Subject: Joint drive for our legged robot

We build a walking robot and need a planetary joint actuator for its hips and knees: motor, gearing, output bearing, position sensing and drive electronics in one round module. We need 1,000 a year.

Each joint must give 40 N m continuously and 120 N m for two seconds, and turn endlessly at up to 200 rpm. The usual payload is 20 kg at 200 mm from the axis. Supply is 48 V, and we allow 550 W per joint, so full torque and full speed need not coincide. The leg has to yield when it lands, so the output must be able to drive the motor back. Lost motion at the output should stay below 15 arcmin. The robot lies down before power is cut.

A hard landing puts 2.8 kN across the output with 73 N m of tilt, and 6.4 kN pulling it outwards.

The pocket in the leg is 125 mm in diameter. From the output face to the rearmost point, without mating plugs, there is room for 72 mm. The module may weigh 2.2 kg.

The fixed link is an aluminium plate with a 95 mm opening, chamfered 3 mm towards the joint. It has six groups of holes at 60 degrees on a 108 mm circle: a 5 mm dowel, with an M5 screw 15 degrees to each side. It sheds heat like a plate 350 x 350 x 6 mm. The moving link has six M5 screws and three 5 mm dowels on a 38.5 mm circle, and an 18 mm spigot 2.5 mm long.

The robot must know every joint's position at power-up, without a homing move. Control is by CAN, and power and CAN should pass from one joint to the next. The robot works in dry places; IP40 is enough. A workshop must be able to open and repair the module.

**Design reasoning**

## What the leg asks of the joint

The payload takes 20 x 9.81 x 0.2 = 39 N m, so it uses the continuous rating, and the peak leaves 81 N m for acceleration. At 550 W, 40 N m can be held only below 550 / 40 = 13.8 rad/s, or 131 rpm.

The landing load sizes the output bearing. The 72 mm of length decides the layout. The need to yield limits the gear ratio.

## Where the gears go

| Choice | Taken | Weighed | Why it loses |
|---|---|---|---|
| Reduction | One planetary stage, 9:1 | Strain wave, 30:1 or more | For equal output torque, rotor inertia felt at the leg rises about with the ratio: 3.3 times |
| Gear position | Inside the rotor | In front of the motor | About 76 mm long at the pocket's full diameter |
| Rotor | Inside the stator | Outside it | More torque per ampere, but the stator needs an inner support tube, which takes room from the ring gear and lengthens the heat path |
| Output bearing | One crossed-roller bearing | Two 8 mm ball bearings side by side | With 8 mm between centres, tilt alone puts 73 / 0.008 = 9.1 kN on each |

The gears in front would add 19 mm to a 64 mm module. Filling the pocket with a larger motor and ring gear recovers about 2 mm of stack and 5 mm of tooth face, which still leaves 76 mm. Nested, the module is 120 mm across. The electronics sit behind the motor in a 106 mm bay, which leaves the rim free for screws.

## Nine to one inside a 74 mm bore

Sun, planets and ring have 12, 42 and 96 teeth: 1 + 96 / 12 = 9. Module 0.7 puts the ring's tooth roots at 34.1 mm radius, inside a 36.8 mm body. Module 0.8 would put them at 39 mm, in the rotor.

At peak, each planet pin carries 120 / (3 x 0.0189) = 2.1 kN and each tooth mesh half of that. The sun's 7.35 mm core, with its 3 mm bore, sees 176 MPa of shear at 13.3 N m. Flank pressure at peak is estimated at 2,140 MPa against a limit near 2,400, so the teeth need an endurance test.

Teeth are cut 0.02 mm thin. Play is 0.04 mm in each mesh and 0.02 mm in the needle bearings: (0.04 + 0.02) / 18.9 gives 10.9 arcmin at the output.

The ring gear must hold 107 N m. Twelve M2.5 screws, at about 2.4 kN each, hold 4.3 kN by friction at 0.15; the torque asks for 2.7 kN at their circle. A dowel sets its angle.

Flange and carrier plate are reamed together for three pins and three dowels. One dowel is offset, so the plate returns only as it was reamed. The two stay a pair.

## Motor torque and heat

| At the rotor | Needed before gear loss | Motor gives |
|---|---|---|
| Continuous | 40 / 9 = 4.4 N m | 4.7 N m |
| Peak | 120 / 9 = 13.3 N m | 14 N m |
| Speed | 200 x 9 = 1,800 rpm | 1,900 rpm |

This leaves about 5% for gear loss. The bought stator has 36 slots, and 40 magnets turn inside it across a 0.55 mm gap. It is bonded into the finned housing, close to the bolted link. Thermistors cut the torque if the link cannot take the heat.

The rotor runs on a 696 bearing in the carrier and a 6706 in the rear bracket, 32.5 mm apart. A wave washer preloads both.

## Holding a hard landing

The 50 x 66 x 8 bearing is the largest that fits inside the retainer's screws with its O-ring. Radial load and tilt make an equivalent 2.8 + 2 x 73 / 57 = 5.4 kN, against a static rating of 9.8 kN: a factor of 1.8. Adding 0.44 x 6.4 kN of axial load leaves 1.2.

The retainer clamps the outer ring, and a lock nut holds the inner one. The worst retainer screw gets 6,400 / 12 + 2 x 73 / (12 x 0.03575) = 870 N.

## Knowing the angle at power-up

A magnetic code ring on the rotor gives the motor angle. A thin rod from the output runs through the hollow sun to a second magnet. Both are read by chips under the one circuit board, so no cable crosses the moving joint.

## Pieces and how they are made

At 1,000 a year, cast parts would still need nearly every fit machined. Bar, tube and plate go straight to the lathe and mill, and bearing seats are turned in one chucking with the faces that locate them.

| Pieces | Material | Process |
|---|---|---|
| Housing, rear bracket | 6061-T6 | Turned, milled, anodised |
| Cover | 6061-T6 | Milled from plate, anodised |
| Gear cover | 6061-T6 | Turned, hexagon milled |
| Retainer | 7075-T6 | Turned, drilled, anodised |
| Carrier plate | 7075-T6 | Turned, drilled, reamed with the flange |
| Rotor hub | 7075-T6 | Turned, milled, broached |
| Output flange | 42CrMo4 | Turned, milled, ground, nickel plated |
| Lock nut | 42CrMo4 | Turned, blackened |
| Ring gear | 42CrMo4, 32 HRC | Turned, broached last |
| Sun, planets | 16MnCr5 | Turned, hobbed, carburised; bearing seats ground |
| Planet pins | 100Cr6 | Turned, hardened, ground |
| Rotor yoke | S235 | Turned, zinc plated |
| Centre plug | 11SMnPb30 | Turned, nickel plated |
| Encoder rod; magnet holder | 303 stainless; brass | Turned |
| Driver board | FR4 | Etched, placed, soldered |

Bearings, stator, magnets, seals, sockets and screws are bought. The 3.5 mm wide shaft seal is narrower than stock and is moulded to order.

## Leads and sockets

Three phase leads and a thermistor pair rise through windows in the rear bracket. The phase leads end in lugs on screw terminals, the thermistor in a plug. Two power and two CAN sockets pass through the cover, so joints can be chained. The transistors press through soft pads on lands inside the cover.

## Putting it together and opening it

1. The ring gear goes in from the rear and is screwed down from the front.
2. The flange, with bearing, nut, pins and plug, enters from the front. The retainer covers the ring gear's screws.
3. Planets, carrier plate and gear cover follow from the rear.
4. The rotor goes in before the stator, so no stator iron pulls it aside. The stator's seat then guides it over the magnets. Until the bracket is on, the rotor's nose touches the gear cover's bore after 0.25 mm, before the magnets can cross their 0.55 mm gap.
5. Bracket, encoder rod, board and cover close the rear.

Cover, board, encoder rod and bracket unscrew in that order. The stator is bonded, so it is not a quick exchange. Nor is the ring gear: its 84.4 mm flange cannot pass the stator's 84 mm bore.

## Check against the brief

| Target | Verdict |
|---|---|
| 40 N m continuous | To be tested on the stated link; motor margin is 5% before gear loss |
| 120 N m for 2 s | Probably missed with this stator: within 550 W, the supply covers the winding's 72 A only if its heat at the rated 19 A is below 550 / (72 / 19)^2 = 38 W. It probably gives off more, so one with a longer stack has to be found. The sun's flanks are the other limit, to be tested |
| 200 rpm, endless | Met with this stator: the motor allows 1,900 / 9 = 211 rpm, with no stops. The longer one must still reach 1,800 rpm on 48 V |
| 48 V, 550 W | Open until the firmware holds this limit: 550 / 48 = 11.5 A, within the 15 A sockets. It applies at peak torque too, where 30 A would take 1,440 W |
| Output drives back | To be tested for friction |
| Lost motion below 15 arcmin | To be tested: 10.9 by calculation, before hardening distortion |
| Landing loads | Missed: the bearing's static factor is 1.2, below the 2 usually wanted for shocks. The bearing must bear 2 x (5.4 + 2.8) = 16.4 kN, which moves the screws round it and may cost length; the landing must then be tested |
| 125 mm pocket, 72 mm length | Met as drawn: 120 mm, and 64 mm over the power sockets. Whether the larger bearing, stator and sockets fit into the 8 mm left has to be checked |
| 2.2 kg | About 1.9 kg estimated as drawn, which leaves 0.3 kg for the larger bearing, stator and sockets; to be weighed |
| Link patterns, opening, spigot | Met: the front blend is 99.6 mm across, inside the opening's 101 mm chamfer, and the output bore takes 3 mm at its centre |
| Position at power-up | Met by the output encoder |
| CAN and power passed on | Both are wired through, but the controller's firmware is not part of this design. Power is limited to 15 A for the whole chain, too little for two joints at 550 W. Sockets and board copper must carry 2 x 11.5 = 23 A for one hip and one knee, and 11.5 A more for each further joint, which takes more room |
| IP40 | Not shown yet: evenly rounded ports would leave gaps of about 1.3 mm at the power sockets' cut corners, and 1 mm is the limit. With 0.65 mm of play all round and a 1.5 mm cut, a 3 mm radius there leaves (2 x 0.65 + 1.5) / 1.414 - 0.414 x 3 = 0.74 mm with the sockets centred. Board and cover can each shift by 0.1 mm, which leaves 0.06 mm for the sockets' own size and soldering. That tolerance has to be worked out, and the ports drawn closer if it is too small. Larger sockets will need ports as close |
| Repairable | Missed for stator and ring gear, which the bond shuts in; met for the other parts behind screws, with flange and carrier plate replaced as a pair. The stator already has a key, but must be clamped by the rear bracket, not bonded, which frees both. How the clamp allows for the stack's tolerance, and for warm aluminium outgrowing steel, has to be worked out; the stator's cooling must then be tested |

There are three more compromises, and the first stays open. There is no brake, so the joint goes limp without power. When CAN falls silent, the firmware must short the motor's phases through the low sides, since open bridges could drop the robot on someone. A blown fuse still could: there the board must short the phases too, with enough stored charge to last until the leg is down. How slowly it sinks has to be tested in both cases. Turning steadily under the landing's radial load and tilt, the bearing would last only (6.9 / 5.4)^(10/3), about 2.3 million turns. The sun and planet flanks stay as hobbed after hardening.

## A small bearing and a leg that can drop

The model below lacks five changes: the larger bearing, the phase short after a blown fuse, the larger sockets, the longer stator and the stator clamp. The first three hold up its release, since a leg could give way or a socket overheat. Stator and clamp must be in before release too.

design.py (build123d, millimetres) builds the pieces and their assembly, and ends with product, the parts list, where each made piece names the folder of its shop programs. Its other words: bodies: what moves as one, the first standing still; joins: how the copies of a body hold; joints: a tree, each at 0 in the pose drawn; couples: gears, screws, belts and cables; cables: drawn only; order: each copy with the way it comes from, and how far; show: about six seconds of the product at work; stands: false if it is held, hung or bolted down; mounted: what a wall, door or bench holds; part_of: the larger machine; yearly: how many are made in a year; spec: the ratings, loads, sizes and flows of such a product; drives: what moves each axis; tools: tool points with their payload; tolerances: datums, sizes and fits that matter, by piece. Part 1 of 2:

FILE: design.py
"""Planetary robot joint actuator: 120 mm, 9:1, 48 V, 40 N m rated and 120 N m peak.

Pieces are drawn about Z, with z the depth behind the mounting face and the middle half bridge on +X.
"""
import math

from build123d import *


# ---- Fits, on diameter
SLIP = 0.03
PILOT_PLAY = 0.1
BOND, FINE_BOND = 0.06, 0.02
PRESS, TURNED_PRESS = 0.03, 0.04
BEARING_FIT = 0.01
EDGE = 0.3
LEAD_IN = 0.5

# ---- Threads: pitch, tap drill, clearance hole
THREADS = {2: (0.4, 1.6, 2.4), 2.5: (0.45, 2.05, 2.7), 3: (0.5, 2.5, 3.4), 5: (0.8, 4.2, 5.5)}
FINE_PITCH, FINE_RUN_OUT, FINE_RELIEF = 0.75, 1.2, 0.6
DRILL_POINT = 140
TAP_MOUTH = 0.2
REAM_STOCK = 0.2
REAM_RUN = 0.6

# ---- Housing
BODY_R = 60
SEAM_Z = 34.5
RIM_ROUND = 1.0
BLEND_R, BLEND_HEIGHT, BLEND_RADIUS = 46.8, 0.8, 25
GROOVES, GROOVE_Z, GROOVE_PITCH, GROOVE_W, GROOVE_DEPTH, FIN_EDGE = 6, 5.5, 3.3, 2.1, 1.3, 0.2
MOUNT_R, MOUNT_GROUPS, MOUNT_ANGLE, MOUNT_SPREAD = 54, 6, 28, 15  # mounting face: 12 x M5 and 6 x 5 H7 on PCD 108
MOUNT_SCREW, MOUNT_THREAD = 5, 7.5
DOWEL_D, DOWEL_DEPTH, MOUTH_D = 5, 6.5, 5.4
LEDGE_R, WALL_Z = 31, 12  # the output bearing's shoulder and the rear face of the front wall
RING_PILOT_R, RING_PILOT_Z = 34.4, 13  # centres the ring gear
STATOR_LEDGE_R, MOTOR_FLOOR_Z = 53.7, 11
TRENCH_R, TRENCH_Z = (43.5, 50.3), 6.5  # lightens the front wall
REGISTER_R, REGISTER_L, REGISTER_PLAY = 55.8, 1.5, 0.04  # centres the rear bracket, turned to H7/g6
KEY_X, KEY_R, KEY_TOP = 53.3, 3, 55.6  # round keyway that clocks the stator
CORNER = 4.2  # milled inside corners
O_RING, O_CHAMFER = (66, 1), 1.25  # squeezed 13 to 24% in the corner round the bearing, inside the screws

# ---- Retainer, seal and output bearing
RETAINER_R, RETAINER_Z, RETAINER_LIP_R = 43, -3, 30.25
RETAINER_SCREWS, RETAINER_SCREW_R, RETAINER_ANGLE = 12, 35.75, 13
SMALL_SCREW, SMALL_SCREW_L, CAP_HEAD_D = 2.5, 10, 4.5
SUNK_HEAD_D, SUNK_RIM, COUNTERSINK_D = 5, 0.2, 5.4  # DIN 7991 M2.5
SEAL_R, SEAL_W, SEAL_GRIP = 32.5, 3.5, 0.1
BEARING_R, BEARING_Z, BEARING_W, ROLLER_R = (25, 33), 2, 8, 28.5  # full-complement crossed-roller bearing 50 x 66 x 8, the largest inside the screws
BEARING_END = BEARING_Z + BEARING_W
RECESS_Z = BEARING_Z + 0.2  # the retainer clamps the bearing on its shoulder even if it is 0.12 under its width

# ---- Output flange: 6 x M5 and 3 x 5 H7 on PCD 38.5, pilot bore 18 H7
FLANGE_R, FLANGE_Z, FLANGE_BACK = 27.5, -3.5, 13
OUTPUT_R, OUTPUT_SCREWS, OUTPUT_DEPTH, OUTPUT_MOUTH_D = 19.25, 6, 9, 5.2
PILOT_R, PLUG_Z, THROUGH_R = 9, (0, 4), 6
POCKET_R, POCKET_HALF_ANGLE, POCKET_CORNER, POCKET_DEPTH, POCKET_FILLET = (10.3, 25.3), 17.5, 2.1, 4, 1.5
NUT_R, NUT_FACE_R, NUT_RELIEF = 30.5, 27, 0.25  # M50 x 0.75
NUT_NOTCHES, NUT_NOTCH_W, NUT_NOTCH_IN, NUT_NOTCH_DEPTH = 6, 4, 1.2, 1.2
POST_R, POST_CLEAR_R, POST_TIP = 24.4, 15.7, 15.5  # carrier posts between the planets
POST_HOLE = (21.3, 2.4)  # screw on one side of a post, dowel on the other
ODD_DOWEL = (21.8, 2.9)  # one dowel stands off the pattern, so that the plate goes on only as it was reamed
CARRIER_SCREW, CARRIER_SCREW_L, SMALL_DOWEL, SMALL_DOWEL_L, DOWEL_SUNK = 3, 10, 3, 8, 5
PLUG_CROWN, PLUG_STUB, PLUG_O_RING = 0.5, (3, 6.5), (16, 1)
PLUG_GROOVE_Z, PLUG_GROOVE_W, PLUG_GROOVE_DEPTH = 1.3, 1.3, 0.8

# ---- Gears: 1 + 96 / 12 = 9
MODULE, PRESSURE_ANGLE, SHIFT, BACKLASH = 0.7, 25, 0.5, 0.02
SUN_TEETH, PLANET_TEETH, RING_TEETH, PLANETS = 12, 42, 96, 3
RATIO = 1 + RING_TEETH / SUN_TEETH
ORBIT_R = MODULE * (SUN_TEETH + PLANET_TEETH) / 2
SUN_TIP, SUN_ROOT = 5.15, MODULE * (SUN_TEETH / 2 + SHIFT - 1.25)  # the tips are shortened, so that they keep a land
PLANET_TIP, PLANET_ROOT = (MODULE * (PLANET_TEETH / 2 - SHIFT + k) for k in (1, -1.25))
RING_TIP, RING_ROOT = 32.7, MODULE * (RING_TEETH / 2 - SHIFT + 1.25)
PLANET_Z, PLANET_W = 13.6, 13
TEETH_Z = (PLANET_Z - 0.4, PLANET_Z + PLANET_W + 0.4)
SUN_BORE, SUN_COLLAR_R, SPLINE_R, SPLINE_Z = 3, 3.6, (3.85, 4.8), (28.2, 37.5)
SUN_RELIEF = [(6, 0.004), (10, 0.012)]  # from so far along the face the teeth are so much thinner, against the sun's wind-up
RING_R, RING_END, RING_FLANGE_R, RING_FLANGE_Z, RING_FILLET = 36.8, 32.5, 42.2, 14.5, 0.5
RING_SCREW_R, RING_SCREW_L, COUNTERBORE_D = 39.5, 8, 5  # twelve cap screws under the retainer, and a dowel
RING_DOWEL_PROUD, RING_DOWEL_SEAT, RING_DOWEL_DRILL = 1.9, 2, 2.6  # the step in the ring gear's hole keeps the dowel off the magnets
GEAR_COVER_THREAD_R, GEAR_COVER_SKIRT, GEAR_COVER_Z = 35, (33.3, 28.9), (34.5, 36)  # M70 x 0.75
GAP_SEAL, GEAR_COVER_HEX, GEAR_COVER_END = 0.25, 19, 38.4
PIN_D, PIN_SEAT_D, PIN_Z = 9, 8, 9  # the raceway is 9 h6, the shaft of an HK0912
NEEDLE_D, NEEDLE_W, NEEDLE_PRESS, NEEDLE_PLAY = 13, 12, 0.02, 0.02  # drawn cup HK0912, which brings its own raceway and its running play
PLANET_HOLES, PLANET_HOLE_R, PLANET_HOLE_D = 11, 9.9, 3.5
WASHER_D, WASHER_T = 15, 0.5
PLATE_R, PLATE_Z = (9, 26), (27.2, 32.2)  # carrier plate

# ---- Motor: inner rotor, 36 slots, 40 poles
STATOR_R, STACK_Z, STACK_L = (42, 55), 15, 20
STACK_END = STACK_Z + STACK_L
SLOTS, BACK_IRON_R, TOOTH_W, SHOE_X, SHOE_W = 36, 53, 3.1, 43.2, 5.5
COIL_X, COIL_W, END_TURN = (43.4, 52.6), (7.2, 8.8), 2.3
LINK_R, LINK_Z = (44.3, 47.8), (37.2, 39)  # ring of the phase links on the rear end turns
POLES, AIR_GAP, MAGNET_T, MAGNET_W, MAGNET_GLUE = 40, 0.55, 2, 5.1, 0.05
MAGNET_R = (STATOR_R[0] - AIR_GAP - MAGNET_T, STATOR_R[0] - AIR_GAP)
YOKE_R = (RING_R + 0.4, MAGNET_R[0] - MAGNET_GLUE)
COMB_R, COMB_Z = 41.3, 29  # the hub's toothed rim spaces and drives the magnets
DISC_Z, NOSE_R, LABYRINTH_R, LABYRINTH_Z = (37, 39.5), 7, 11.5, 38.9
SPOKES, SPOKE_W, WINDOW_R, PULLER_SCREW, PULLER_R = 6, 7, (17, 36), 3, 27
FRONT_BEARING, FRONT_BEARING_Z, WAVE_WASHER = (6, 15, 5), 7.5, (12, 14.8, 0.5)  # 696
REAR_BEARING, REAR_BEARING_Z, SHOULDER_R = (30, 37, 4), 40.5, 16  # 6706
FRONT_BEARING_END, REAR_BEARING_END, WAVE_Z = FRONT_BEARING_Z + FRONT_BEARING[2], REAR_BEARING_Z + REAR_BEARING[2], FRONT_BEARING_Z - WAVE_WASHER[2]

# ---- Encoders
ROD_D, ROD_SCREW, ROD_THREAD, ROD_RELIEF, ROD_END = 2.5, 2, 3.5, (0.7, 1), 43.2
STEADY_BEARING, STEADY_Z, STEADY_FLOOR_Z = (4, 10, 4), 38.5, 38  # MR104; it floats in its seat
HOLDER_HEX, HOLDER_COLLAR_R, HOLDER_END, HOLDER_ROOM_R, SENSE_MAGNET = 8, 2.7, 46.2, 6.5, (6, 2.5)
CODE_R, CODE_SEAT_R, CODE_TRACK_R, CODE_Z = (8, 14.5), 13, 11.3, (45.3, 46.8)  # the bracket and the rear bearing pass over it

# ---- Rear bracket and cover
RIM_Z = 42
NOTCHES, NOTCH_ANGLE, NOTCH_W, NOTCH_X, NOTCH_Z, NOTCH_CORNER = 12, 15, 8, 55, 39, 2.2
REAR_SCREW_R = 57.5
RIM_BORE_R, WEB_Z = 54, (40.2, RIM_Z)
BOSS_R, BOSS_Z, BOSS_LIP_R = 20.5, 46, 17.2
BAY_R, BAY_WALL, BAY_Z = 51, 2, 57  # electronics bay
LEAD_WINDOW_D, LEAD_WINDOW_R = 8, 46.8  # passes a lug or the thermistor's plug
COVER_SCREW_R, COVER_BOSS_R = 49.4, 3
COVER_T, COVER_LIP, COVER_LIP_R, COVER_LIP_ARC = 2, 1, 49.4, 44
PORT_PLAY, PORT_CORNER, KEYED_CORNER = 1.3, 1.7, 3  # the wider round follows the power sockets' cut corners
WELL, WELL_CORNER, WELL_WALL = (26, 27), 4.2, 1.2  # finger room round the CAN plugs

# ---- Driver board
BOARD_R, BOARD_Z, BOARD_T = 45.5, 48.2, 1.6
BOARD_TOP = BOARD_Z + BOARD_T
BOARD_POSTS, BOARD_POST_R, BOARD_POST_W, BOARD_SCREW_L = 5, 41, 7, 6
BRIDGE_ANGLES = [k * 360 / BOARD_POSTS for k in (1, 0, -1)]  # each half bridge between two posts, far from the encoders
FET_X, FET_SIDE, FET = 26.5, 7, (9.9, 11.7, 2.3)  # TOLL
PAD, PAD_SQUEEZE = (10, 26, 2), 0.4
TERMINAL_X, TERMINAL, TERMINAL_LEG, TERMINAL_HOLES = 37.5, (7, 7, 3), (1.13, 2), (3.2, 1.85)  # Wuerth 74650073
TERMINAL_PITCH = TERMINAL[0] - TERMINAL_LEG[0]
LUG_RING, LUG_BARREL, LUG_X, LUG_T, LUG_WAY = (3.2, 5.5), (1.7, 3.4), (5, 9.8), 0.8, 62  # ring terminal 1.25-3
LUG_SCREW, LUG_SCREW_L, LUG_WASHER, SLEEVE_D = 3, 5, (3.2, 7, 0.5), 4
POWER_AT, POWER_BODY = [(-31, 21.5), (-31, -21.5)], (5.2, 10.2, 10.7)  # AMASS XT30UPB
BUS_X, BUS_SIDE, BUS_BODY = -31, 6.2, (5.75, 9.9, 7)  # JST XH
POWER_PITCH, BUS_PITCH, POWER_PIN_D = 5, 2.5, 1.8
SENSOR_R, SENSOR_ANGLE, SENSOR_BODY, SENSOR_PLUG_L = 41, 230, (4.05, 5.75, 4.25), 2  # JST GH
THERMISTOR, THERMISTOR_R = (1.6, 3, 1.2), 49
LEAD_D, LEAD_BEND, SENSOR_LEAD_D, SENSOR_BEND = 2, 6.2, 1.2, 4.5

# ---- Pose
FRAME_ANGLE, CARRIER_ANGLE = 47, -88

ABOVE = (Align.CENTER, Align.CENTER, Align.MIN)
FACE_OUT = Rot(180, 0, 0)


# ---------------------------------------------------------------- Shared features
def polar(radius, angle):
    return radius * math.cos(math.radians(angle)), radius * math.sin(math.radians(angle))


def spread(count, start=0):
    return [start + 360 * k / count for k in range(count)]


def turned_by(point, angle):
    (c, s), (x, y) = polar(1, angle), point
    return x * c - y * s, x * s + y * c


def corner_at(sketch, x, y):
    return sketch.vertices().sort_by_distance((x, y, 0))[0]


def half_section(points):
    """A lathe section through (r, z) points; a third number is that corner's chamfer or, if negative, its radius."""
    with BuildSketch() as section:
        Polygon(*[p[:2] for p in points], align=None)
        for r, z, size in (p for p in points if len(p) == 3):
            if size > 0:
                chamfer(corner_at(section, r, z), size)
            else:
                fillet(corner_at(section, r, z), -size)
    return section.sketch


def revolved(points):
    with BuildPart() as body:
        revolve(Plane.XZ * half_section(points), Axis.Z)
    return body.part


def ring_section(inner, outer, z0, z1, edge=EDGE):
    return [(inner, z0, edge), (outer, z0, edge), (outer, z1, edge), (inner, z1, edge)]


def groove(root, z, width):
    return revolved([(root, z), (root + 2, z), (root + 2, z + width), (root, z + width)])


def prism(sketch, z0, z1):
    with BuildPart() as body:
        extrude(Plane.XY.offset(z0) * sketch, z1 - z0, dir=(0, 0, 1))
    return body.part


def blind_hole(size, depth, drill, drilled, mouth, way):
    """The room of a tapped or reamed blind hole with its pilot and chamfer; way is +1 or -1 along z."""
    point = drill / 2 / math.tan(math.radians(DRILL_POINT / 2))
    section = [(0, 0), (mouth / 2, 0), (size / 2, (mouth - size) / 2), (size / 2, depth), (drill / 2, depth), (drill / 2, drilled), (0, drilled + point)]
    return revolved([(r, way * z) for r, z in section])


def tap_drill_depth(size, depth):
    return round(depth + 1.6 * THREADS[size][0], 1)


def tapped_hole(size, depth, way, mouth=None):
    return blind_hole(size, depth, THREADS[size][1], tap_drill_depth(size, depth), mouth or size + TAP_MOUTH, way)


def reamed_hole(size, depth, way, mouth):
    return blind_hole(size, depth, size - REAM_STOCK, depth + REAM_RUN, mouth, way)


def thread_depth(length, grip):
    """Thread for a screw of that length through that grip, with room under its tip."""
    return length - grip + 0.8


def flank_points(teeth, shift, thinning, inner, outer):
    """One involute flank from radius inner to outer, as (radius, half angle of the tooth)."""
    pressure, pitch_r = math.radians(PRESSURE_ANGLE), MODULE * teeth / 2
    base = pitch_r * math.cos(pressure)
    thickness = MODULE * (math.pi / 2 + 2 * shift * math.tan(pressure)) - thinning
    start = max(inner, base)
    radii = [start + (outer - start) * f for f in (0, 0.15, 0.4, 0.7, 1)]
    involute = lambda angle: math.tan(angle) - angle
    flank = [(r, math.degrees(thickness / 2 / pitch_r + involute(pressure) - involute(math.acos(base / r)))) for r in radii]
    return [(inner, flank[0][1])] * (inner < base) + flank


def gear_outline(teeth, shift, thinning, inner, outer):
    """Involute teeth, the first on +X."""
    flank = flank_points(teeth, shift, thinning, inner, outer)
    rising, falling = ([polar(r, side * half) for r, half in flank] for side in (-1, 1))
    with BuildLine() as tooth:
        for side in (rising, falling):
            Spline(*side[-5:])
            if len(side) > 5:
                Line(*side[:2])
        ThreePointArc(rising[-1], (outer, 0), falling[-1])
        ThreePointArc(falling[0], polar(inner, 180 / teeth), turned_by(rising[0], 360 / teeth))
    with BuildSketch() as outline:
        make_face([edge.rotate(Axis.Z, angle) for angle in spread(teeth) for edge in tooth.edges()])
    return outline.sketch


RING_FORM = (RING_TEETH, -SHIFT, -BACKLASH, RING_TIP, RING_ROOT)
SPLINE_FORM = (SUN_TEETH, SHIFT, 0, *SPLINE_R)


def hexagon(across_flats):
    with BuildSketch() as outline:
        RegularPolygon(across_flats / 2, 6, major_radius=False)
    return outline.sketch


def corners_on(sketch, radius):
    """The corners of a sketch that lie on a circle about the axis, less the circle's own seam."""
    return [v for v in sketch.vertices() if abs(math.hypot(v.X, v.Y) - radius) < 1e-3 and abs(v.Y) > 1e-3]


# ---------------------------------------------------------------- Housing
STATOR_SEAT_R, REGISTER_Z = STATOR_R[1] + BOND / 2, SEAM_Z + REGISTER_L
GROOVE_STARTS = [GROOVE_Z + k * GROOVE_PITCH for k in range(GROOVES)]
MOUNT_DOWELS = [polar(MOUNT_R, a) for a in spread(MOUNT_GROUPS, MOUNT_ANGLE)]
MOUNT_HOLES = [polar(MOUNT_R, a + side * MOUNT_SPREAD) for a in spread(MOUNT_GROUPS, MOUNT_ANGLE) for side in (-1, 1)]
RETAINER_HOLES = [polar(RETAINER_SCREW_R, a) for a in spread(RETAINER_SCREWS, RETAINER_ANGLE)]
RING_HOLES = [polar(RING_SCREW_R, a) for a in spread(RETAINER_SCREWS, RETAINER_ANGLE + 180 / RETAINER_SCREWS)]
RING_DOWEL = polar(RING_SCREW_R, RETAINER_ANGLE)
REAR_HOLES = [polar(REAR_SCREW_R, a) for a in spread(NOTCHES, NOTCH_ANGLE)]
RETAINER_THREAD = thread_depth(SMALL_SCREW_L, RECESS_Z - RETAINER_Z)
REAR_THREAD = thread_depth(SMALL_SCREW_L, NOTCH_Z - SEAM_Z)
RING_SCREW_Z, RING_DOWEL_Z = RING_FLANGE_Z - RING_SCREW_L, WALL_Z + RING_DOWEL_PROUD - SMALL_DOWEL_L
HOUSING_SECTION = [
    (RETAINER_R, -BLEND_HEIGHT, 0.15), (RETAINER_R + 0.5, -BLEND_HEIGHT), (BLEND_R, 0, -BLEND_RADIUS), (BODY_R, 0, -RIM_ROUND),
    (BODY_R, SEAM_Z, 0.2), (REGISTER_R, SEAM_Z), (REGISTER_R, REGISTER_Z, EDGE),
    (STATOR_SEAT_R, REGISTER_Z, EDGE), (STATOR_SEAT_R, STACK_Z), (STATOR_LEDGE_R, STACK_Z), (STATOR_LEDGE_R, RING_PILOT_Z),
    (LEDGE_R, RING_PILOT_Z), (LEDGE_R, BEARING_END), (BEARING_R[1], BEARING_END), (BEARING_R[1], RECESS_Z, O_CHAMFER), (RETAINER_R, RECESS_Z)]


def make_housing():
    with BuildPart() as housing:
        add(revolved(HOUSING_SECTION))
        # Cooling grooves
        for z in GROOVE_STARTS:
            add(revolved([(BODY_R - GROOVE_DEPTH, z), (BODY_R - FIN_EDGE, z), (BODY_R + FIN_EDGE, z - 2 * FIN_EDGE), (BODY_R + FIN_EDGE, z + GROOVE_W + 2 * FIN_EDGE),
                          (BODY_R - FIN_EDGE, z + GROOVE_W), (BODY_R - GROOVE_DEPTH, z + GROOVE_W)]), mode=Mode.SUBTRACT)
        # Seat of the ring gear, floor under the end turns and the stator's keyway
        pilot_r = RING_PILOT_R - SLIP / 2
        add(revolved([(pilot_r, RING_PILOT_Z), (pilot_r, WALL_Z), (TRENCH_R[0], WALL_Z), (TRENCH_R[0], TRENCH_Z), (TRENCH_R[1], TRENCH_Z),
                      (TRENCH_R[1], MOTOR_FLOOR_Z), (STATOR_LEDGE_R, MOTOR_FLOOR_Z), (STATOR_LEDGE_R, RING_PILOT_Z)]), mode=Mode.SUBTRACT)
        with BuildSketch(Plane.XY.offset(STACK_Z)):
            with Locations((KEY_X, 0)):
                Circle(KEY_R)
        extrude(amount=REGISTER_Z - STACK_Z, mode=Mode.SUBTRACT)
        # Holes
        with Locations(*[Pos(x, y, RECESS_Z) * FACE_OUT for x, y in RING_HOLES]):
            CounterBoreHole(THREADS[SMALL_SCREW][2] / 2, COUNTERBORE_D / 2, RING_SCREW_Z - RECESS_Z, WALL_Z - RECESS_Z)
        for places, z, hole in (
                (MOUNT_HOLES, 0, tapped_hole(MOUNT_SCREW, MOUNT_THREAD, 1, MOUTH_D)),
                (MOUNT_DOWELS, 0, reamed_hole(DOWEL_D, DOWEL_DEPTH, 1, MOUTH_D)),
                (RETAINER_HOLES, RECESS_Z, tapped_hole(SMALL_SCREW, RETAINER_THREAD, 1)),
                ([RING_DOWEL], WALL_Z, reamed_hole(SMALL_DOWEL, WALL_Z - RING_DOWEL_Z, -1, SMALL_DOWEL + 2 * EDGE)),
                (REAR_HOLES, SEAM_Z, tapped_hole(SMALL_SCREW, REAR_THREAD, -1, SMALL_SCREW))):
            with Locations(*[(x, y, z) for x, y in places]):
                add(hole, mode=Mode.SUBTRACT)
    return housing.part


RETAINER_SECTION = [
    (SEAL_R, RETAINER_Z, 0.2), (RETAINER_R - PILOT_PLAY / 2, RETAINER_Z, 0.4), (RETAINER_R - PILOT_PLAY / 2, BEARING_Z, LEAD_IN),
    (RETAINER_LIP_R, BEARING_Z), (RETAINER_LIP_R, RETAINER_Z + SEAL_W), (SEAL_R, RETAINER_Z + SEAL_W)]


def make_retainer():
    with BuildPart() as retainer:
        add(revolved(RETAINER_SECTION))
        with Locations(*[Pos(x, y, RETAINER_Z) * FACE_OUT for x, y in RETAINER_HOLES]):
            CounterSinkHole(THREADS[SMALL_SCREW][2] / 2, COUNTERSINK_D / 2, counter_sink_angle=90)
    return retainer.part


# ---------------------------------------------------------------- Output and carrier
PIN_HOLES = [polar(ORBIT_R, a) for a in spread(PLANETS)]
POST_ANGLES = spread(PLANETS, 180 / PLANETS)
POST_SCREWS = [turned_by(POST_HOLE, a) for a in POST_ANGLES]
POST_DOWELS = [turned_by((x, -y), a) for (x, y), a in zip((ODD_DOWEL, POST_HOLE, POST_HOLE), POST_ANGLES)]
OUTPUT_HOLES = [polar(OUTPUT_R, a) for a in spread(OUTPUT_SCREWS, 180 / OUTPUT_SCREWS)]
OUTPUT_DOWELS = [polar(OUTPUT_R, a) for a in spread(PLANETS)]
CARRIER_THREAD = thread_depth(CARRIER_SCREW_L, PLATE_Z[1] - PLATE_Z[0])
PIN_L, PIN_SEAT = PLATE_Z[1] - PIN_Z, FLANGE_BACK - PIN_Z
FRONT_SEAT_R = (FRONT_BEARING[1] + BEARING_FIT) / 2
FLANGE_SECTION = [
    (PILOT_R, FLANGE_Z, EDGE), (FLANGE_R, FLANGE_Z, 0.6), (FLANGE_R, BEARING_Z, 0.2), (BEARING_R[0] + BEARING_FIT / 2, BEARING_Z),
    (BEARING_R[0] + BEARING_FIT / 2, BEARING_END - 0.6), (BEARING_R[0], BEARING_END - 0.3), (BEARING_R[0], FLANGE_BACK - 0.5), (POST_R, FLANGE_BACK + 0.1),
    (POST_R, PLATE_Z[0], EDGE), (FRONT_SEAT_R + LEAD_IN, PLATE_Z[0]), (FRONT_SEAT_R + LEAD_IN, FLANGE_BACK), (FRONT_SEAT_R, FLANGE_BACK - LEAD_IN),
    (FRONT_SEAT_R, WAVE_Z), (THROUGH_R, WAVE_Z), (THROUGH_R, PLUG_Z[1]), (PILOT_R, PLUG_Z[1])]


def pocket_outline():
    """One wedge pocket of the output face, on +X."""
    inner, outer = POCKET_R
    half = inner * math.tan(math.radians(POCKET_HALF_ANGLE))
    with BuildSketch() as outline:
        with BuildLine():
            Polyline(polar(outer, POCKET_HALF_ANGLE), (inner, half), (inner, -half), polar(outer, -POCKET_HALF_ANGLE))
            ThreePointArc(polar(outer, -POCKET_HALF_ANGLE), (outer, 0), polar(outer, POCKET_HALF_ANGLE))
        make_face()
        fillet(outline.vertices(), POCKET_CORNER)
    return outline.sketch


def post_outline(reach=POST_R + 1):
    """One carrier post, on +X: what the two planets beside it leave."""
    with BuildSketch() as outline:
        with Locations(((POST_TIP + reach) / 2, 0)):
            Rectangle(reach - POST_TIP, 2 * ORBIT_R * math.sin(math.pi / PLANETS))
        with Locations(polar(ORBIT_R, 180 / PLANETS), polar(ORBIT_R, -180 / PLANETS)):
            Circle(POST_CLEAR_R, mode=Mode.SUBTRACT)
    return outline.sketch


def make_output_flange():
    with BuildPart() as pocket:
        extrude(Plane.XY.offset(FLANGE_Z) * pocket_outline(), POCKET_DEPTH, dir=(0, 0, 1))
        fillet(pocket.edges().group_by(Axis.Z)[-1], POCKET_FILLET)
    with BuildPart() as flange:
        add(revolved(FLANGE_SECTION))
        # Room for the planets between three posts
        with BuildSketch(Plane.XY.offset(FLANGE_BACK)):
            Circle(FLANGE_R)
            with PolarLocations(0, PLANETS, POST_ANGLES[0]):
                add(post_outline(), mode=Mode.SUBTRACT)
        extrude(amount=PLATE_Z[0] - FLANGE_BACK, mode=Mode.SUBTRACT)
        # Wedge pockets with broken edges
        with PolarLocations(0, PLANETS, POST_ANGLES[0]):
            add(pocket.part, mode=Mode.SUBTRACT)
        chamfer([edge for wire in flange.faces().sort_by(Axis.Z)[0].inner_wires() if len(wire.edges()) > 1 for edge in wire.edges()], EDGE)
        pin_hole = revolved([(0, 0), (PIN_SEAT_D / 2 + EDGE, 0), (PIN_SEAT_D / 2, -EDGE), (PIN_SEAT_D / 2, -PIN_SEAT), ((PIN_SEAT_D - REAM_STOCK) / 2, -PIN_SEAT),
                             ((PIN_SEAT_D - REAM_STOCK) / 2, -PIN_SEAT - REAM_RUN), (0, -PIN_SEAT - REAM_RUN)])
        for places, z, hole in (
                (OUTPUT_HOLES, FLANGE_Z, tapped_hole(MOUNT_SCREW, OUTPUT_DEPTH, 1, OUTPUT_MOUTH_D)),
                (OUTPUT_DOWELS, FLANGE_Z, reamed_hole(DOWEL_D, OUTPUT_DEPTH, 1, MOUTH_D)),
                (PIN_HOLES, FLANGE_BACK, pin_hole),
                (POST_SCREWS, PLATE_Z[0], tapped_hole(CARRIER_SCREW, CARRIER_THREAD, -1)),
                (POST_DOWELS, PLATE_Z[0], reamed_hole(SMALL_DOWEL, DOWEL_SUNK, -1, SMALL_DOWEL + 2 * EDGE))):
            with Locations(*[(x, y, z) for x, y in places]):
                add(hole, mode=Mode.SUBTRACT)
    return flange.part


# The nut bears on the inner ring only
NUT_SECTION = [(BEARING_R[0], BEARING_END), (NUT_FACE_R, BEARING_END), (NUT_FACE_R + 2 * NUT_RELIEF, BEARING_END + NUT_RELIEF), (NUT_R, BEARING_END + NUT_RELIEF, 0.15),
               (NUT_R, FLANGE_BACK, 0.2), (BEARING_R[0], FLANGE_BACK)]


def nut_notch_outline():
    with BuildSketch() as outline:
        with Locations((NUT_R - NUT_NOTCH_IN + 4, 0)):
            RectangleRounded(8, NUT_NOTCH_W, 1.1)
    return outline.sketch


def make_lock_nut():
    with BuildPart() as nut:
        add(revolved(NUT_SECTION))
        # Notches for a castle socket
        with BuildSketch(Plane.XY.offset(FLANGE_BACK)):
            with PolarLocations(0, NUT_NOTCHES):
                add(nut_notch_outline())
        extrude(amount=-NUT_NOTCH_DEPTH, mode=Mode.SUBTRACT)
    return nut.part


PLUG_R, PLUG_THREAD = PILOT_R + TURNED_PRESS / 2, thread_depth(ROD_THREAD, 0)
PLUG_SECTION = [(0, PLUG_Z[0] - PLUG_CROWN), (PLUG_R - 1, PLUG_Z[0]), (PLUG_R, PLUG_Z[0], 0.2), (PLUG_R, PLUG_Z[1], LEAD_IN), (PLUG_STUB[0], PLUG_Z[1]), (*PLUG_STUB, EDGE), (0, PLUG_STUB[1])]


def make_centre_plug():
    with BuildPart() as plug:
        add(revolved(PLUG_SECTION))
        # O-ring groove and the encoder rod's thread
        add(groove(PILOT_R - PLUG_GROOVE_DEPTH, PLUG_GROOVE_Z, PLUG_GROOVE_W), mode=Mode.SUBTRACT)
        with Locations((0, 0, PLUG_STUB[1])):
            add(tapped_hole(ROD_SCREW, PLUG_THREAD, -1, ROD_SCREW), mode=Mode.SUBTRACT)
    return plug.part


PLATE_SECTION = ring_section(*PLATE_R, *PLATE_Z)


def make_carrier_plate():
    """Its pin and dowel holes go through: they are reamed in line with the flange's, and the two pieces stay a pair."""
    with BuildPart() as plate:
        add(revolved(PLATE_SECTION))
        with Locations(*[(x, y, PLATE_Z[1]) for x, y in POST_SCREWS]):
            Hole(THREADS[CARRIER_SCREW][2] / 2)
        for places, size in ((PIN_HOLES, PIN_D), (POST_DOWELS, SMALL_DOWEL)):
            with Locations(*[Pos(x, y, PLATE_Z[0]) * FACE_OUT for x, y in places]):
                CounterSinkHole(size / 2, size / 2 + EDGE, counter_sink_angle=90)
    return plate.part


PIN_SEAT_R, PIN_RACE_R = (PIN_SEAT_D + PRESS) / 2, PIN_D / 2
PIN_SECTION = [(0, 0), (PIN_SEAT_R, 0, EDGE), (PIN_SEAT_R, PIN_SEAT), (PIN_RACE_R, PIN_SEAT), (PIN_RACE_R, PIN_L, LEAD_IN), (0, PIN_L)]


def make_planet_pin():
    with BuildPart() as pin:
        add(revolved(PIN_SECTION))
    return pin.part


# ---------------------------------------------------------------- Gears
SUN_JOURNAL_R, SUN_SPLINE_R = (FRONT_BEARING[0] - 2 * BEARING_FIT) / 2, SPLINE_R[1] - FINE_BOND / 2
RING_CORE_R = GEAR_COVER_THREAD_R - 0.54 * FINE_PITCH
PLANET_BORE_R = (NEEDLE_D - NEEDLE_PRESS) / 2
PLANET_SECTION = ring_section(PLANET_BORE_R, PLANET_TIP, 0, PLANET_W)
SUN_SECTION = [
    (SUN_BORE / 2, FRONT_BEARING_Z), (SUN_JOURNAL_R, FRONT_BEARING_Z, LEAD_IN), (SUN_JOURNAL_R, FRONT_BEARING_END), (SUN_COLLAR_R, FRONT_BEARING_END),
    (SUN_COLLAR_R, TEETH_Z[0]), (SUN_TIP, TEETH_Z[0], LEAD_IN), (SUN_TIP, SPLINE_Z[0]), (SUN_SPLINE_R, SPLINE_Z[0]), (SUN_SPLINE_R, SPLINE_Z[1], LEAD_IN), (SUN_BORE / 2, SPLINE_Z[1])]
RING_SECTION = [
    (RING_PILOT_R, WALL_Z, EDGE), (RING_FLANGE_R, WALL_Z, EDGE), (RING_FLANGE_R, RING_FLANGE_Z, EDGE), (RING_R, RING_FLANGE_Z, -RING_FILLET), (RING_R, RING_END, EDGE),
    (GEAR_COVER_THREAD_R, RING_END), (GEAR_COVER_THREAD_R, TEETH_Z[1] + FINE_RUN_OUT), (RING_CORE_R, TEETH_Z[1] + FINE_RUN_OUT), (RING_CORE_R, TEETH_Z[1]),
    (RING_TIP, TEETH_Z[1], EDGE), (RING_TIP, TEETH_Z[0]), (RING_PILOT_R, TEETH_Z[0])]
GEAR_COVER_BORE_R, GEAR_COVER_HEX_R = NOSE_R + GAP_SEAL, GEAR_COVER_HEX / math.sqrt(3) + 0.1
GEAR_COVER_SECTION = [
    GEAR_COVER_SKIRT, (GEAR_COVER_THREAD_R, GEAR_COVER_SKIRT[1], LEAD_IN), (GEAR_COVER_THREAD_R, RING_END), (RING_R, RING_END), (RING_R, GEAR_COVER_Z[1], LEAD_IN),
    (GEAR_COVER_HEX_R, GEAR_COVER_Z[1]), (GEAR_COVER_HEX_R, GEAR_COVER_END), (GEAR_COVER_BORE_R, GEAR_COVER_END, EDGE), (GEAR_COVER_BORE_R, GEAR_COVER_Z[0]), (GEAR_COVER_SKIRT[0], GEAR_COVER_Z[0])]


def tooth_gaps(teeth, shift, root, tip, z0, z1):
    with BuildSketch() as gaps:
        Circle(tip + 1)
        add(gear_outline(teeth, shift, BACKLASH, root, tip + 0.05), mode=Mode.SUBTRACT)
    return prism(gaps.sketch, z0, z1)


def make_planet():
    with BuildPart() as planet:
        add(revolved(PLANET_SECTION))
        add(tooth_gaps(PLANET_TEETH, -SHIFT, PLANET_ROOT, PLANET_TIP, 0, PLANET_W), mode=Mode.SUBTRACT)
        with PolarLocations(PLANET_HOLE_R, PLANET_HOLES):
            Hole(PLANET_HOLE_D / 2)
    return planet.part


def make_sun():
    """Its journal runs in the carrier; its teeth run on, with shortened tips, as the spline that the rotor hub drives."""
    # The relief of the flanks is hobbed, but not drawn
    with BuildPart() as sun:
        add(revolved(SUN_SECTION))
        add(tooth_gaps(SUN_TEETH, SHIFT, SUN_ROOT, SUN_TIP, TEETH_Z[0], SPLINE_Z[1]), mode=Mode.SUBTRACT)
    return sun.part


def make_ring_gear():
    """Cut from steel that is bought hardened and tempered to 32 HRC, so that no quench follows the broach."""
    with BuildPart() as ring:
        add(revolved(RING_SECTION))
        add(prism(gear_outline(*RING_FORM), *TEETH_Z), mode=Mode.SUBTRACT)
        with Locations(*[(x, y, RING_FLANGE_Z) for x, y in RING_HOLES]):
            Hole(SMALL_SCREW / 2)
        with Locations(Pos(*RING_DOWEL, WALL_Z) * FACE_OUT):
            Hole(RING_DOWEL_DRILL / 2)
            CounterSinkHole(SMALL_DOWEL / 2, SMALL_DOWEL / 2 + EDGE, RING_DOWEL_SEAT, counter_sink_angle=90)
    return ring.part


def make_gear_cover():
    """Screws into the ring gear and keeps the grease in; its hexagon makes a labyrinth with the rotor hub."""
    with BuildPart() as cover:
        add(revolved(GEAR_COVER_SECTION))
        add(groove(GEAR_COVER_THREAD_R - FINE_RELIEF, RING_END - FINE_RUN_OUT, FINE_RUN_OUT), mode=Mode.SUBTRACT)
        with BuildSketch(Plane.XY.offset(GEAR_COVER_Z[1])):
            Circle(GEAR_COVER_HEX_R + 1)
            add(hexagon(GEAR_COVER_HEX), mode=Mode.SUBTRACT)
        extrude(amount=GEAR_COVER_END - GEAR_COVER_Z[1], mode=Mode.SUBTRACT)
    return cover.part


# ---------------------------------------------------------------- Rotor
# One bearing on each side of gears and magnets. The rear one is bonded on the hub and stops on the bracket's lip; the front one slides, and the wave washer preloads both
# The rear one's C3 clearance takes up the growth of the warm aluminium journal
REAR_JOURNAL_R, REAR_SEAT_R = (REAR_BEARING[0] - FINE_BOND) / 2, (REAR_BEARING[1] + BEARING_FIT) / 2
STEADY_SEAT_R, STEADY_END = (STEADY_BEARING[1] + BEARING_FIT) / 2, STEADY_Z + STEADY_BEARING[2]
YOKE_SEAT_R, CODE_SPIGOT_R = YOKE_R[1] + BOND / 2, CODE_R[0] - FINE_BOND
PULLER_HOLES = [polar(PULLER_R, a) for a in spread(SPOKES // 2)]
HUB_SECTION = [
    (SPLINE_R[0], SPLINE_Z[0], EDGE), (NOSE_R, SPLINE_Z[0], LEAD_IN), (NOSE_R, COMB_Z), (COMB_R, COMB_Z), (COMB_R, DISC_Z[1], LEAD_IN),
    (SHOULDER_R, DISC_Z[1]), (SHOULDER_R, REAR_BEARING_Z), (REAR_JOURNAL_R, REAR_BEARING_Z), (REAR_JOURNAL_R, REAR_BEARING_END, EDGE),
    (CODE_SEAT_R, REAR_BEARING_END), (CODE_SEAT_R, CODE_Z[0]), (CODE_SPIGOT_R, CODE_Z[0]), (CODE_SPIGOT_R, CODE_Z[1], EDGE),
    (HOLDER_ROOM_R, CODE_Z[1]), (HOLDER_ROOM_R, STEADY_END), (STEADY_SEAT_R, STEADY_END, EDGE), (STEADY_SEAT_R, STEADY_FLOOR_Z), (SPLINE_R[0], STEADY_FLOOR_Z)]
YOKE_SECTION = ring_section(*YOKE_R, STACK_Z, DISC_Z[0], LEAD_IN)


def window_outline():
    """One window between two spokes, on +X."""
    with BuildSketch() as outline:
        Polygon((0, 0), polar(2 * WINDOW_R[1], -180 / SPOKES), polar(2 * WINDOW_R[1], 180 / SPOKES), align=None)
        Circle(WINDOW_R[1], mode=Mode.INTERSECT)
        with PolarLocations(0, SPOKES, 180 / SPOKES):
            Rectangle(4 * WINDOW_R[1], SPOKE_W, mode=Mode.SUBTRACT)
        Rectangle(2 * WINDOW_R[0], 4 * WINDOW_R[1], mode=Mode.SUBTRACT)
        fillet([v for v in outline.vertices() if abs(v.Y) > 1], CORNER)
    return outline.sketch


def make_rotor_hub():
    with BuildPart() as hub:
        add(revolved(HUB_SECTION))
        # Cup for the yoke, with the labyrinth round the nose
        add(revolved([(NOSE_R, COMB_Z), (YOKE_SEAT_R, COMB_Z), (YOKE_SEAT_R, DISC_Z[0]), (LABYRINTH_R, DISC_Z[0]), (LABYRINTH_R, LABYRINTH_Z), (NOSE_R, LABYRINTH_Z)]), mode=Mode.SUBTRACT)
        # A slot for each magnet; its floor is the magnet's stop
        with BuildSketch(Plane.XY.offset(COMB_Z)):
            with PolarLocations(YOKE_SEAT_R + 1, POLES):
                Rectangle(3, MAGNET_W + BOND)
        extrude(amount=STACK_END - COMB_Z, mode=Mode.SUBTRACT)
        with BuildSketch(Plane.XY.offset(DISC_Z[0])):
            with PolarLocations(0, SPOKES, 180 / SPOKES):
                add(window_outline())
            # Threads to hold or draw the rotor by
            with Locations(*PULLER_HOLES):
                Circle(PULLER_SCREW / 2)
        extrude(amount=DISC_Z[1] - DISC_Z[0], mode=Mode.SUBTRACT)
        add(prism(gear_outline(*SPLINE_FORM), SPLINE_Z[0], STEADY_FLOOR_Z), mode=Mode.SUBTRACT)
    return hub.part


def make_rotor_yoke():
    with BuildPart() as yoke:
        add(revolved(YOKE_SECTION))
    return yoke.part


# ---------------------------------------------------------------- Output encoder
# Rod, holder and steady bearing unscrew as one from the centre plug, by the holder's hexagon
HOLDER_SHANK_R, HOLDER_BORE_R, HOLDER_R = (STEADY_BEARING[0] - FINE_BOND) / 2, ROD_D / 2 + 0.025, HOLDER_HEX / math.sqrt(3) + 0.1
HOLDER_HEAD_Z, MAGNET_Z, MAGNET_SEAT_R = STEADY_END + EDGE, HOLDER_END - SENSE_MAGNET[1], SENSE_MAGNET[0] / 2 + 0.025
HOLDER_SECTION = [
    (HOLDER_BORE_R, STEADY_Z), (HOLDER_SHANK_R, STEADY_Z, EDGE), (HOLDER_SHANK_R, STEADY_END), (HOLDER_COLLAR_R, STEADY_END), (HOLDER_COLLAR_R, HOLDER_HEAD_Z),
    (HOLDER_R, HOLDER_HEAD_Z), (HOLDER_R, HOLDER_END), (MAGNET_SEAT_R, HOLDER_END), (MAGNET_SEAT_R, MAGNET_Z), (HOLDER_BORE_R, MAGNET_Z)]
ROD_Z = PLUG_STUB[1] - ROD_THREAD
ROD_SECTION = [(0, ROD_Z), (ROD_SCREW / 2, ROD_Z, EDGE), (ROD_SCREW / 2, PLUG_STUB[1]), (ROD_D / 2, PLUG_STUB[1]), (ROD_D / 2, ROD_END), (0, ROD_END)]


def make_magnet_holder():
    with BuildPart() as holder:
        add(revolved(HOLDER_SECTION))
        with BuildSketch(Plane.XY.offset(HOLDER_HEAD_Z)):
            Circle(HOLDER_R + 1)
            add(hexagon(HOLDER_HEX), mode=Mode.SUBTRACT)
        extrude(amount=HOLDER_END - HOLDER_HEAD_Z, mode=Mode.SUBTRACT)
    return holder.part


def make_encoder_rod():
    with BuildPart() as rod:
        add(revolved(ROD_SECTION))
        add(groove(ROD_RELIEF[0], PLUG_STUB[1] - ROD_RELIEF[1], ROD_RELIEF[1]), mode=Mode.SUBTRACT)
    return rod.part


# ---------------------------------------------------------------- Rear bracket, board and cover
BOARD_POST_ANGLES = spread(BOARD_POSTS, 180 / BOARD_POSTS)
COVER_HOLES = [polar(COVER_SCREW_R, a) for a in BOARD_POST_ANGLES]
BOARD_HOLES = [polar(BOARD_POST_R, a) for a in BOARD_POST_ANGLES]
COVER_THREAD = thread_depth(SMALL_SCREW_L, COVER_T)
BOARD_THREAD = thread_depth(BOARD_SCREW_L, BOARD_T)
BRACKET_SECTION = [
    (REGISTER_R + REGISTER_PLAY / 2, SEAM_Z), (BODY_R, SEAM_Z, 0.2), (BODY_R, RIM_Z, EDGE), (BAY_R + BAY_WALL, RIM_Z), (BAY_R + BAY_WALL, BAY_Z),
    (BOSS_LIP_R, BAY_Z), (BOSS_LIP_R, REAR_BEARING_END), (REAR_SEAT_R, REAR_BEARING_END), (REAR_SEAT_R, WEB_Z[0], LEAD_IN),
    (RIM_BORE_R, WEB_Z[0]), (RIM_BORE_R, REGISTER_Z + EDGE), (REGISTER_R + REGISTER_PLAY / 2, REGISTER_Z + EDGE)]
BRIDGE_PLACES = [Rot(0, 0, a) * Pos(FET_X, 0) for a in BRIDGE_ANGLES]
FET_PLACES = [bridge * Pos(0, side * FET_SIDE) for bridge in BRIDGE_PLACES for side in (1, -1)]
TERMINAL_PLACES = [Rot(0, 0, a) * Pos(TERMINAL_X, 0) for a in BRIDGE_ANGLES]
BUS_AT = [(BUS_X, side * BUS_SIDE) for side in (1, -1)]
LAND_Z = BOARD_TOP + FET[2] + PAD[2] - PAD_SQUEEZE
# Each lead rises straight from the winding, past the board's edge, and bends once into its lug or plug
RISER = (TERMINAL_X + polar(LUG_X[1] + LEAD_BEND, LUG_WAY)[0], polar(LUG_X[1] + LEAD_BEND, LUG_WAY)[1])
LEAD_WINDOWS = [polar(LEAD_WINDOW_R, a + math.degrees(math.atan2(RISER[1], RISER[0]))) for a in BRIDGE_ANGLES] + [polar(LEAD_WINDOW_R, SENSOR_ANGLE)]


def bay_room(with_posts):
    with BuildSketch() as outline:
        Circle(BAY_R)
        with Locations(*COVER_HOLES):
            Circle(COVER_BOSS_R, mode=Mode.SUBTRACT)
        if with_posts:
            with PolarLocations(BOARD_POST_R + 10, BOARD_POSTS, BOARD_POST_ANGLES[0]):
                SlotCenterToCenter(20, BOARD_POST_W, mode=Mode.SUBTRACT)
        fillet(corners_on(outline, BAY_R), CORNER)
    return outline.sketch


def notch_outline():
    with BuildSketch() as outline:
        with Locations((NOTCH_X + 6, 0)):
            RectangleRounded(12, NOTCH_W, NOTCH_CORNER)
    return outline.sketch


def make_rear_bracket():
    with BuildPart() as bracket:
        add(revolved(BRACKET_SECTION))
        # Electronics bay with board posts, bearing boss and the leads' windows
        add(prism(bay_room(False), BOARD_Z, BAY_Z), mode=Mode.SUBTRACT)
        add(prism(bay_room(True), BOSS_Z, BOARD_Z), mode=Mode.SUBTRACT)
        with BuildSketch(Plane.XY.offset(WEB_Z[1])):
            add(bay_room(True))
            Circle(BOSS_R, mode=Mode.SUBTRACT)
        extrude(amount=BOSS_Z - WEB_Z[1], mode=Mode.SUBTRACT)
        with Locations(*[(x, y, WEB_Z[1]) for x, y in LEAD_WINDOWS]):
            Hole(LEAD_WINDOW_D / 2, WEB_Z[1] - WEB_Z[0])
        # Notches for the screw heads
        with BuildSketch(Plane.XY.offset(NOTCH_Z)):
            with PolarLocations(0, NOTCHES, NOTCH_ANGLE):
                add(notch_outline())
        extrude(amount=RIM_Z - NOTCH_Z, mode=Mode.SUBTRACT)
        with Locations(*[(x, y, NOTCH_Z) for x, y in REAR_HOLES]):
            Hole(THREADS[SMALL_SCREW][2] / 2, NOTCH_Z - SEAM_Z)
        for places, z, depth in ((COVER_HOLES, BAY_Z, COVER_THREAD), (BOARD_HOLES, BOARD_Z, BOARD_THREAD)):
            with Locations(*[(x, y, z) for x, y in places]):
                add(tapped_hole(SMALL_SCREW, depth, -1), mode=Mode.SUBTRACT)
    return bracket.part


def lip_outline():
    """Arcs that centre the cover in the bay, between the screw bosses."""
    with BuildSketch() as outline:
        for angle in spread(BOARD_POSTS):
            with BuildLine(mode=Mode.PRIVATE) as path:
                CenterArc((0, 0), (COVER_LIP_R + BAY_R - 0.1) / 2, angle - COVER_LIP_ARC / 2, COVER_LIP_ARC)
            SlotArc(path.edge(), BAY_R - 0.1 - COVER_LIP_R)
    return outline.sketch


def well_outline(wall=0):
    with BuildSketch() as outline:
        with Locations((BUS_X, 0)):
            RectangleRounded(WELL[0] + 2 * wall, WELL[1] + 2 * wall, WELL_CORNER + wall)
    return outline.sketch


def land_outline():
    """What stands down from the cover: a land over each half bridge, and the finger well."""
    with BuildSketch() as outline:
        with Locations(*BRIDGE_PLACES):
            RectangleRounded(PAD[0] + 1, PAD[1] + 1, 1)
        add(well_outline(WELL_WALL))
    return outline.sketch


def port_shape(body, keyed_corner):
    """The port of one socket, whose cut corners lie towards +Y."""
    with BuildSketch() as outline:
        Rectangle(body[0] + PORT_PLAY, body[1] + PORT_PLAY)
        fillet(outline.vertices().group_by(Axis.Y)[0], PORT_CORNER)
        fillet(outline.vertices().group_by(Axis.Y)[-1], keyed_corner)
    return outline.sketch


def port_outline():
    ports = [(POWER_AT, port_shape(POWER_BODY, KEYED_CORNER)), (BUS_AT, port_shape(BUS_BODY, PORT_CORNER))]
    with BuildSketch() as outline:
        for places, port in ports:
            with Locations(*places):
                add(port)
    return outline.sketch


def make_cover():
    with BuildPart() as cover:
        with BuildSketch(Plane.XY.offset(BAY_Z)):
            Circle(BAY_R + BAY_WALL)
        extrude(amount=COVER_T)
        add(prism(lip_outline(), BAY_Z - COVER_LIP, BAY_Z))
        add(prism(land_outline(), LAND_Z, BAY_Z))
        add(prism(well_outline(), LAND_Z + WELL_WALL, BAY_Z + COVER_T), mode=Mode.SUBTRACT)
        add(prism(port_outline(), LAND_Z, BAY_Z + COVER_T), mode=Mode.SUBTRACT)
        with Locations(*[(x, y, BAY_Z + COVER_T) for x, y in COVER_HOLES]):
            CounterSinkHole(THREADS[SMALL_SCREW][2] / 2, COUNTERSINK_D / 2, counter_sink_angle=90)
    return cover.part

def make_driver_board():
    with BuildPart() as board:
        with BuildSketch():
            Circle(BOARD_R)
            with Locations(*BOARD_HOLES):
                Circle(THREADS[SMALL_SCREW][2] / 2, mode=Mode.SUBTRACT)
            with Locations(*POWER_AT), GridLocations(0, POWER_PITCH, 1, 2):
                Circle(POWER_PIN_D / 2, mode=Mode.SUBTRACT)
            with Locations(*TERMINAL_PLACES):
                Circle(TERMINAL_HOLES[0] / 2, mode=Mode.SUBTRACT)
                with GridLocations(TERMINAL_PITCH, TERMINAL_PITCH, 2, 2):
                    Circle(TERMINAL_HOLES[1] / 2, mode=Mode.SUBTRACT)
        extrude(amount=BOARD_T)
    return board.part


# ---------------------------------------------------------------- Bought pieces
def make_stator_core():
    with BuildSketch() as key:
        with Locations((KEY_X, 0)):
            Circle(KEY_R - BOND / 2)
        Circle(KEY_TOP, mode=Mode.INTERSECT)
    with BuildPart() as core:
        with BuildSketch(Plane.XY.offset(STACK_Z)):
            Circle(STATOR_R[1])
            add(key.sketch)
            Circle(BACK_IRON_R, mode=Mode.SUBTRACT)
            with PolarLocations((SHOE_X + BACK_IRON_R) / 2, SLOTS):
                Rectangle(BACK_IRON_R - SHOE_X + 1, TOOTH_W)
            with PolarLocations(SHOE_X - 1, SLOTS):
                Rectangle(2, SHOE_W)
            Circle(STATOR_R[0], mode=Mode.SUBTRACT)
        extrude(amount=STACK_L)
    return core.part


def make_stator_winding():
    middle = STACK_Z + STACK_L / 2
    with BuildPart() as coil:
        for x, width in zip(COIL_X, COIL_W):
            with BuildSketch(Plane.YZ.offset(x)):
                with Locations((0, middle)):
                    RectangleRounded(width, STACK_L + 2 * END_TURN, END_TURN)
        loft()
        with Locations((sum(COIL_X) / 2, 0, middle)):
            Box(20, TOOTH_W, STACK_L, mode=Mode.SUBTRACT)
    with BuildPart() as winding:
        add(revolved(ring_section(*LINK_R, *LINK_Z)))
        with PolarLocations(0, SLOTS):
            add(coil.part)
    return winding.part


def make_rotor_magnet():
    with BuildPart() as magnet:
        with BuildSketch(Plane.XY.offset(STACK_Z)):
            Circle(MAGNET_R[1])
            Circle(MAGNET_R[0], mode=Mode.SUBTRACT)
            Rectangle(STATOR_R[0], MAGNET_W, align=(Align.MIN, Align.CENTER), mode=Mode.INTERSECT)
        extrude(amount=STACK_L)
    return magnet.part


def make_bearing_ring(bore, outside, width, outer, edge=EDGE):
    split = ROLLER_R if bore == 2 * BEARING_R[0] else bore / 2 + (outside - bore) / 6.2
    if outer:
        return revolved([(split + 0.05, 0), (outside / 2, 0, edge), (outside / 2, width, edge), (split + 0.05, width)])
    return revolved([(bore / 2, 0, edge), (split, 0), (split, width), (bore / 2, width, edge)])


def make_shaft_seal():
    """Outer case, spring groove and inner ridge; the lip is drawn 0.2 into the flange, the case into its bore."""
    back = SEAL_W
    return revolved([(FLANGE_R + 0.1, 0.9), (FLANGE_R + 0.4, 0.2), (FLANGE_R + 1.7, 0.2, -0.4), (FLANGE_R + 1.9, 2.2), (FLANGE_R + 2.7, 2.2), (FLANGE_R + 2.9, 0, -0.4),
                     (SEAL_R + SEAL_GRIP, 0, -0.5), (SEAL_R + SEAL_GRIP, back, LEAD_IN), (FLANGE_R + 0.7, back), (FLANGE_R - 0.2, 1.6)])


def make_o_ring(bore, cord):
    with BuildPart() as ring:
        Torus((bore + cord) / 2, cord / 2)
    return ring.part


def make_tube(bore, outside, length):
    with BuildPart() as tube:
        Cylinder(outside / 2, length, align=ABOVE)
        Hole(bore / 2)
    return tube.part


def make_pin(size, length, edge):
    return revolved([(0, 0), (size / 2, 0, edge), (size / 2, length, edge), (0, length)])


def make_cap_screw(size, length, head, key):
    with BuildPart() as screw:
        add(revolved([(0, -length), (size / 2, -length, 0.12 * size), (size / 2, 0), (head / 2, 0), (head / 2, size, size / 10), (0, size)]))
        with BuildSketch(Plane.XY.offset(size)):
            RegularPolygon(key / 2, 6, major_radius=False)
        extrude(amount=-0.55 * size, mode=Mode.SUBTRACT)
    return screw.part


def make_button_screw(size, length, head, height, key):
    with BuildPart() as screw:
        add(revolved([(0, -length), (size / 2, -length, 0.12 * size), (size / 2, 0), (head / 2, 0), (head / 2, 0.15 * height),
                      (0.39 * head, 0.75 * height, -0.6 * size), (0.21 * head, height), (0, height)]))
        with BuildSketch(Plane.XY.offset(height)):
            RegularPolygon(key / 2, 6, major_radius=False)
        extrude(amount=-0.65 * height, mode=Mode.SUBTRACT)
    return screw.part


def make_countersunk_screw():
    cone = SUNK_RIM + (SUNK_HEAD_D - SMALL_SCREW) / 2
    with BuildPart() as screw:
        add(revolved([(0, -SMALL_SCREW_L), (SMALL_SCREW / 2, -SMALL_SCREW_L, 0.25), (SMALL_SCREW / 2, -cone), (SUNK_HEAD_D / 2, -SUNK_RIM), (SUNK_HEAD_D / 2, 0), (0, 0)]))
        with BuildSketch():
            RegularPolygon(0.75, 6, major_radius=False)
        extrude(amount=-1.2, mode=Mode.SUBTRACT)
        Cone(0.75, 1.05, 0.3, align=(Align.CENTER, Align.CENTER, Align.MAX), mode=Mode.SUBTRACT)
    return screw.part


def make_block(size):
    with BuildPart() as block:
        Box(*size, align=ABOVE)
    return block.part


def make_phase_terminal():
    with BuildPart() as terminal:
        Box(*TERMINAL, align=ABOVE)
        with BuildSketch():
            with GridLocations(TERMINAL_PITCH, TERMINAL_PITCH, 2, 2):
                Rectangle(TERMINAL_LEG[0], TERMINAL_LEG[0])
        extrude(amount=-TERMINAL_LEG[1])
        Hole(LUG_SCREW / 2)
    return terminal.part


def make_lug():
    """Its barrel points to +X and stands above the tongue."""
    with BuildPart() as lug:
        with BuildSketch():
            Circle(LUG_RING[1] / 2)
            Rectangle(LUG_X[0] + 0.5, 2, align=(Align.MIN, Align.CENTER))
            Circle(LUG_RING[0] / 2, mode=Mode.SUBTRACT)
        extrude(amount=LUG_T)
        with BuildSketch(Plane.YZ.offset(LUG_X[0])):
            with Locations((0, LUG_BARREL[1] / 2)):
                Circle(LUG_BARREL[1] / 2)
                Circle(LUG_BARREL[0] / 2, mode=Mode.SUBTRACT)
        extrude(amount=LUG_X[1] - LUG_X[0])
    return lug.part


def make_upright_socket(size, pins, pitch, pin_d, key):
    """A shrouded header that is plugged from above; two cut corners key it."""
    # Its legs through the board are left off
    with BuildPart() as socket:
        Box(*size, align=ABOVE)
        chamfer(socket.edges().filter_by(Axis.Z).group_by(Axis.Y)[-1], key)
        with BuildSketch(Plane.XY.offset(size[2])) as mouth:
            Rectangle(size[0] - 1.2, size[1] - 1.2)
            chamfer(mouth.vertices().group_by(Axis.Y)[-1], key)
            with GridLocations(0, pitch, 1, pins):
                Circle(pin_d / 2, mode=Mode.SUBTRACT)
        extrude(amount=-5, mode=Mode.SUBTRACT)
    return socket.part
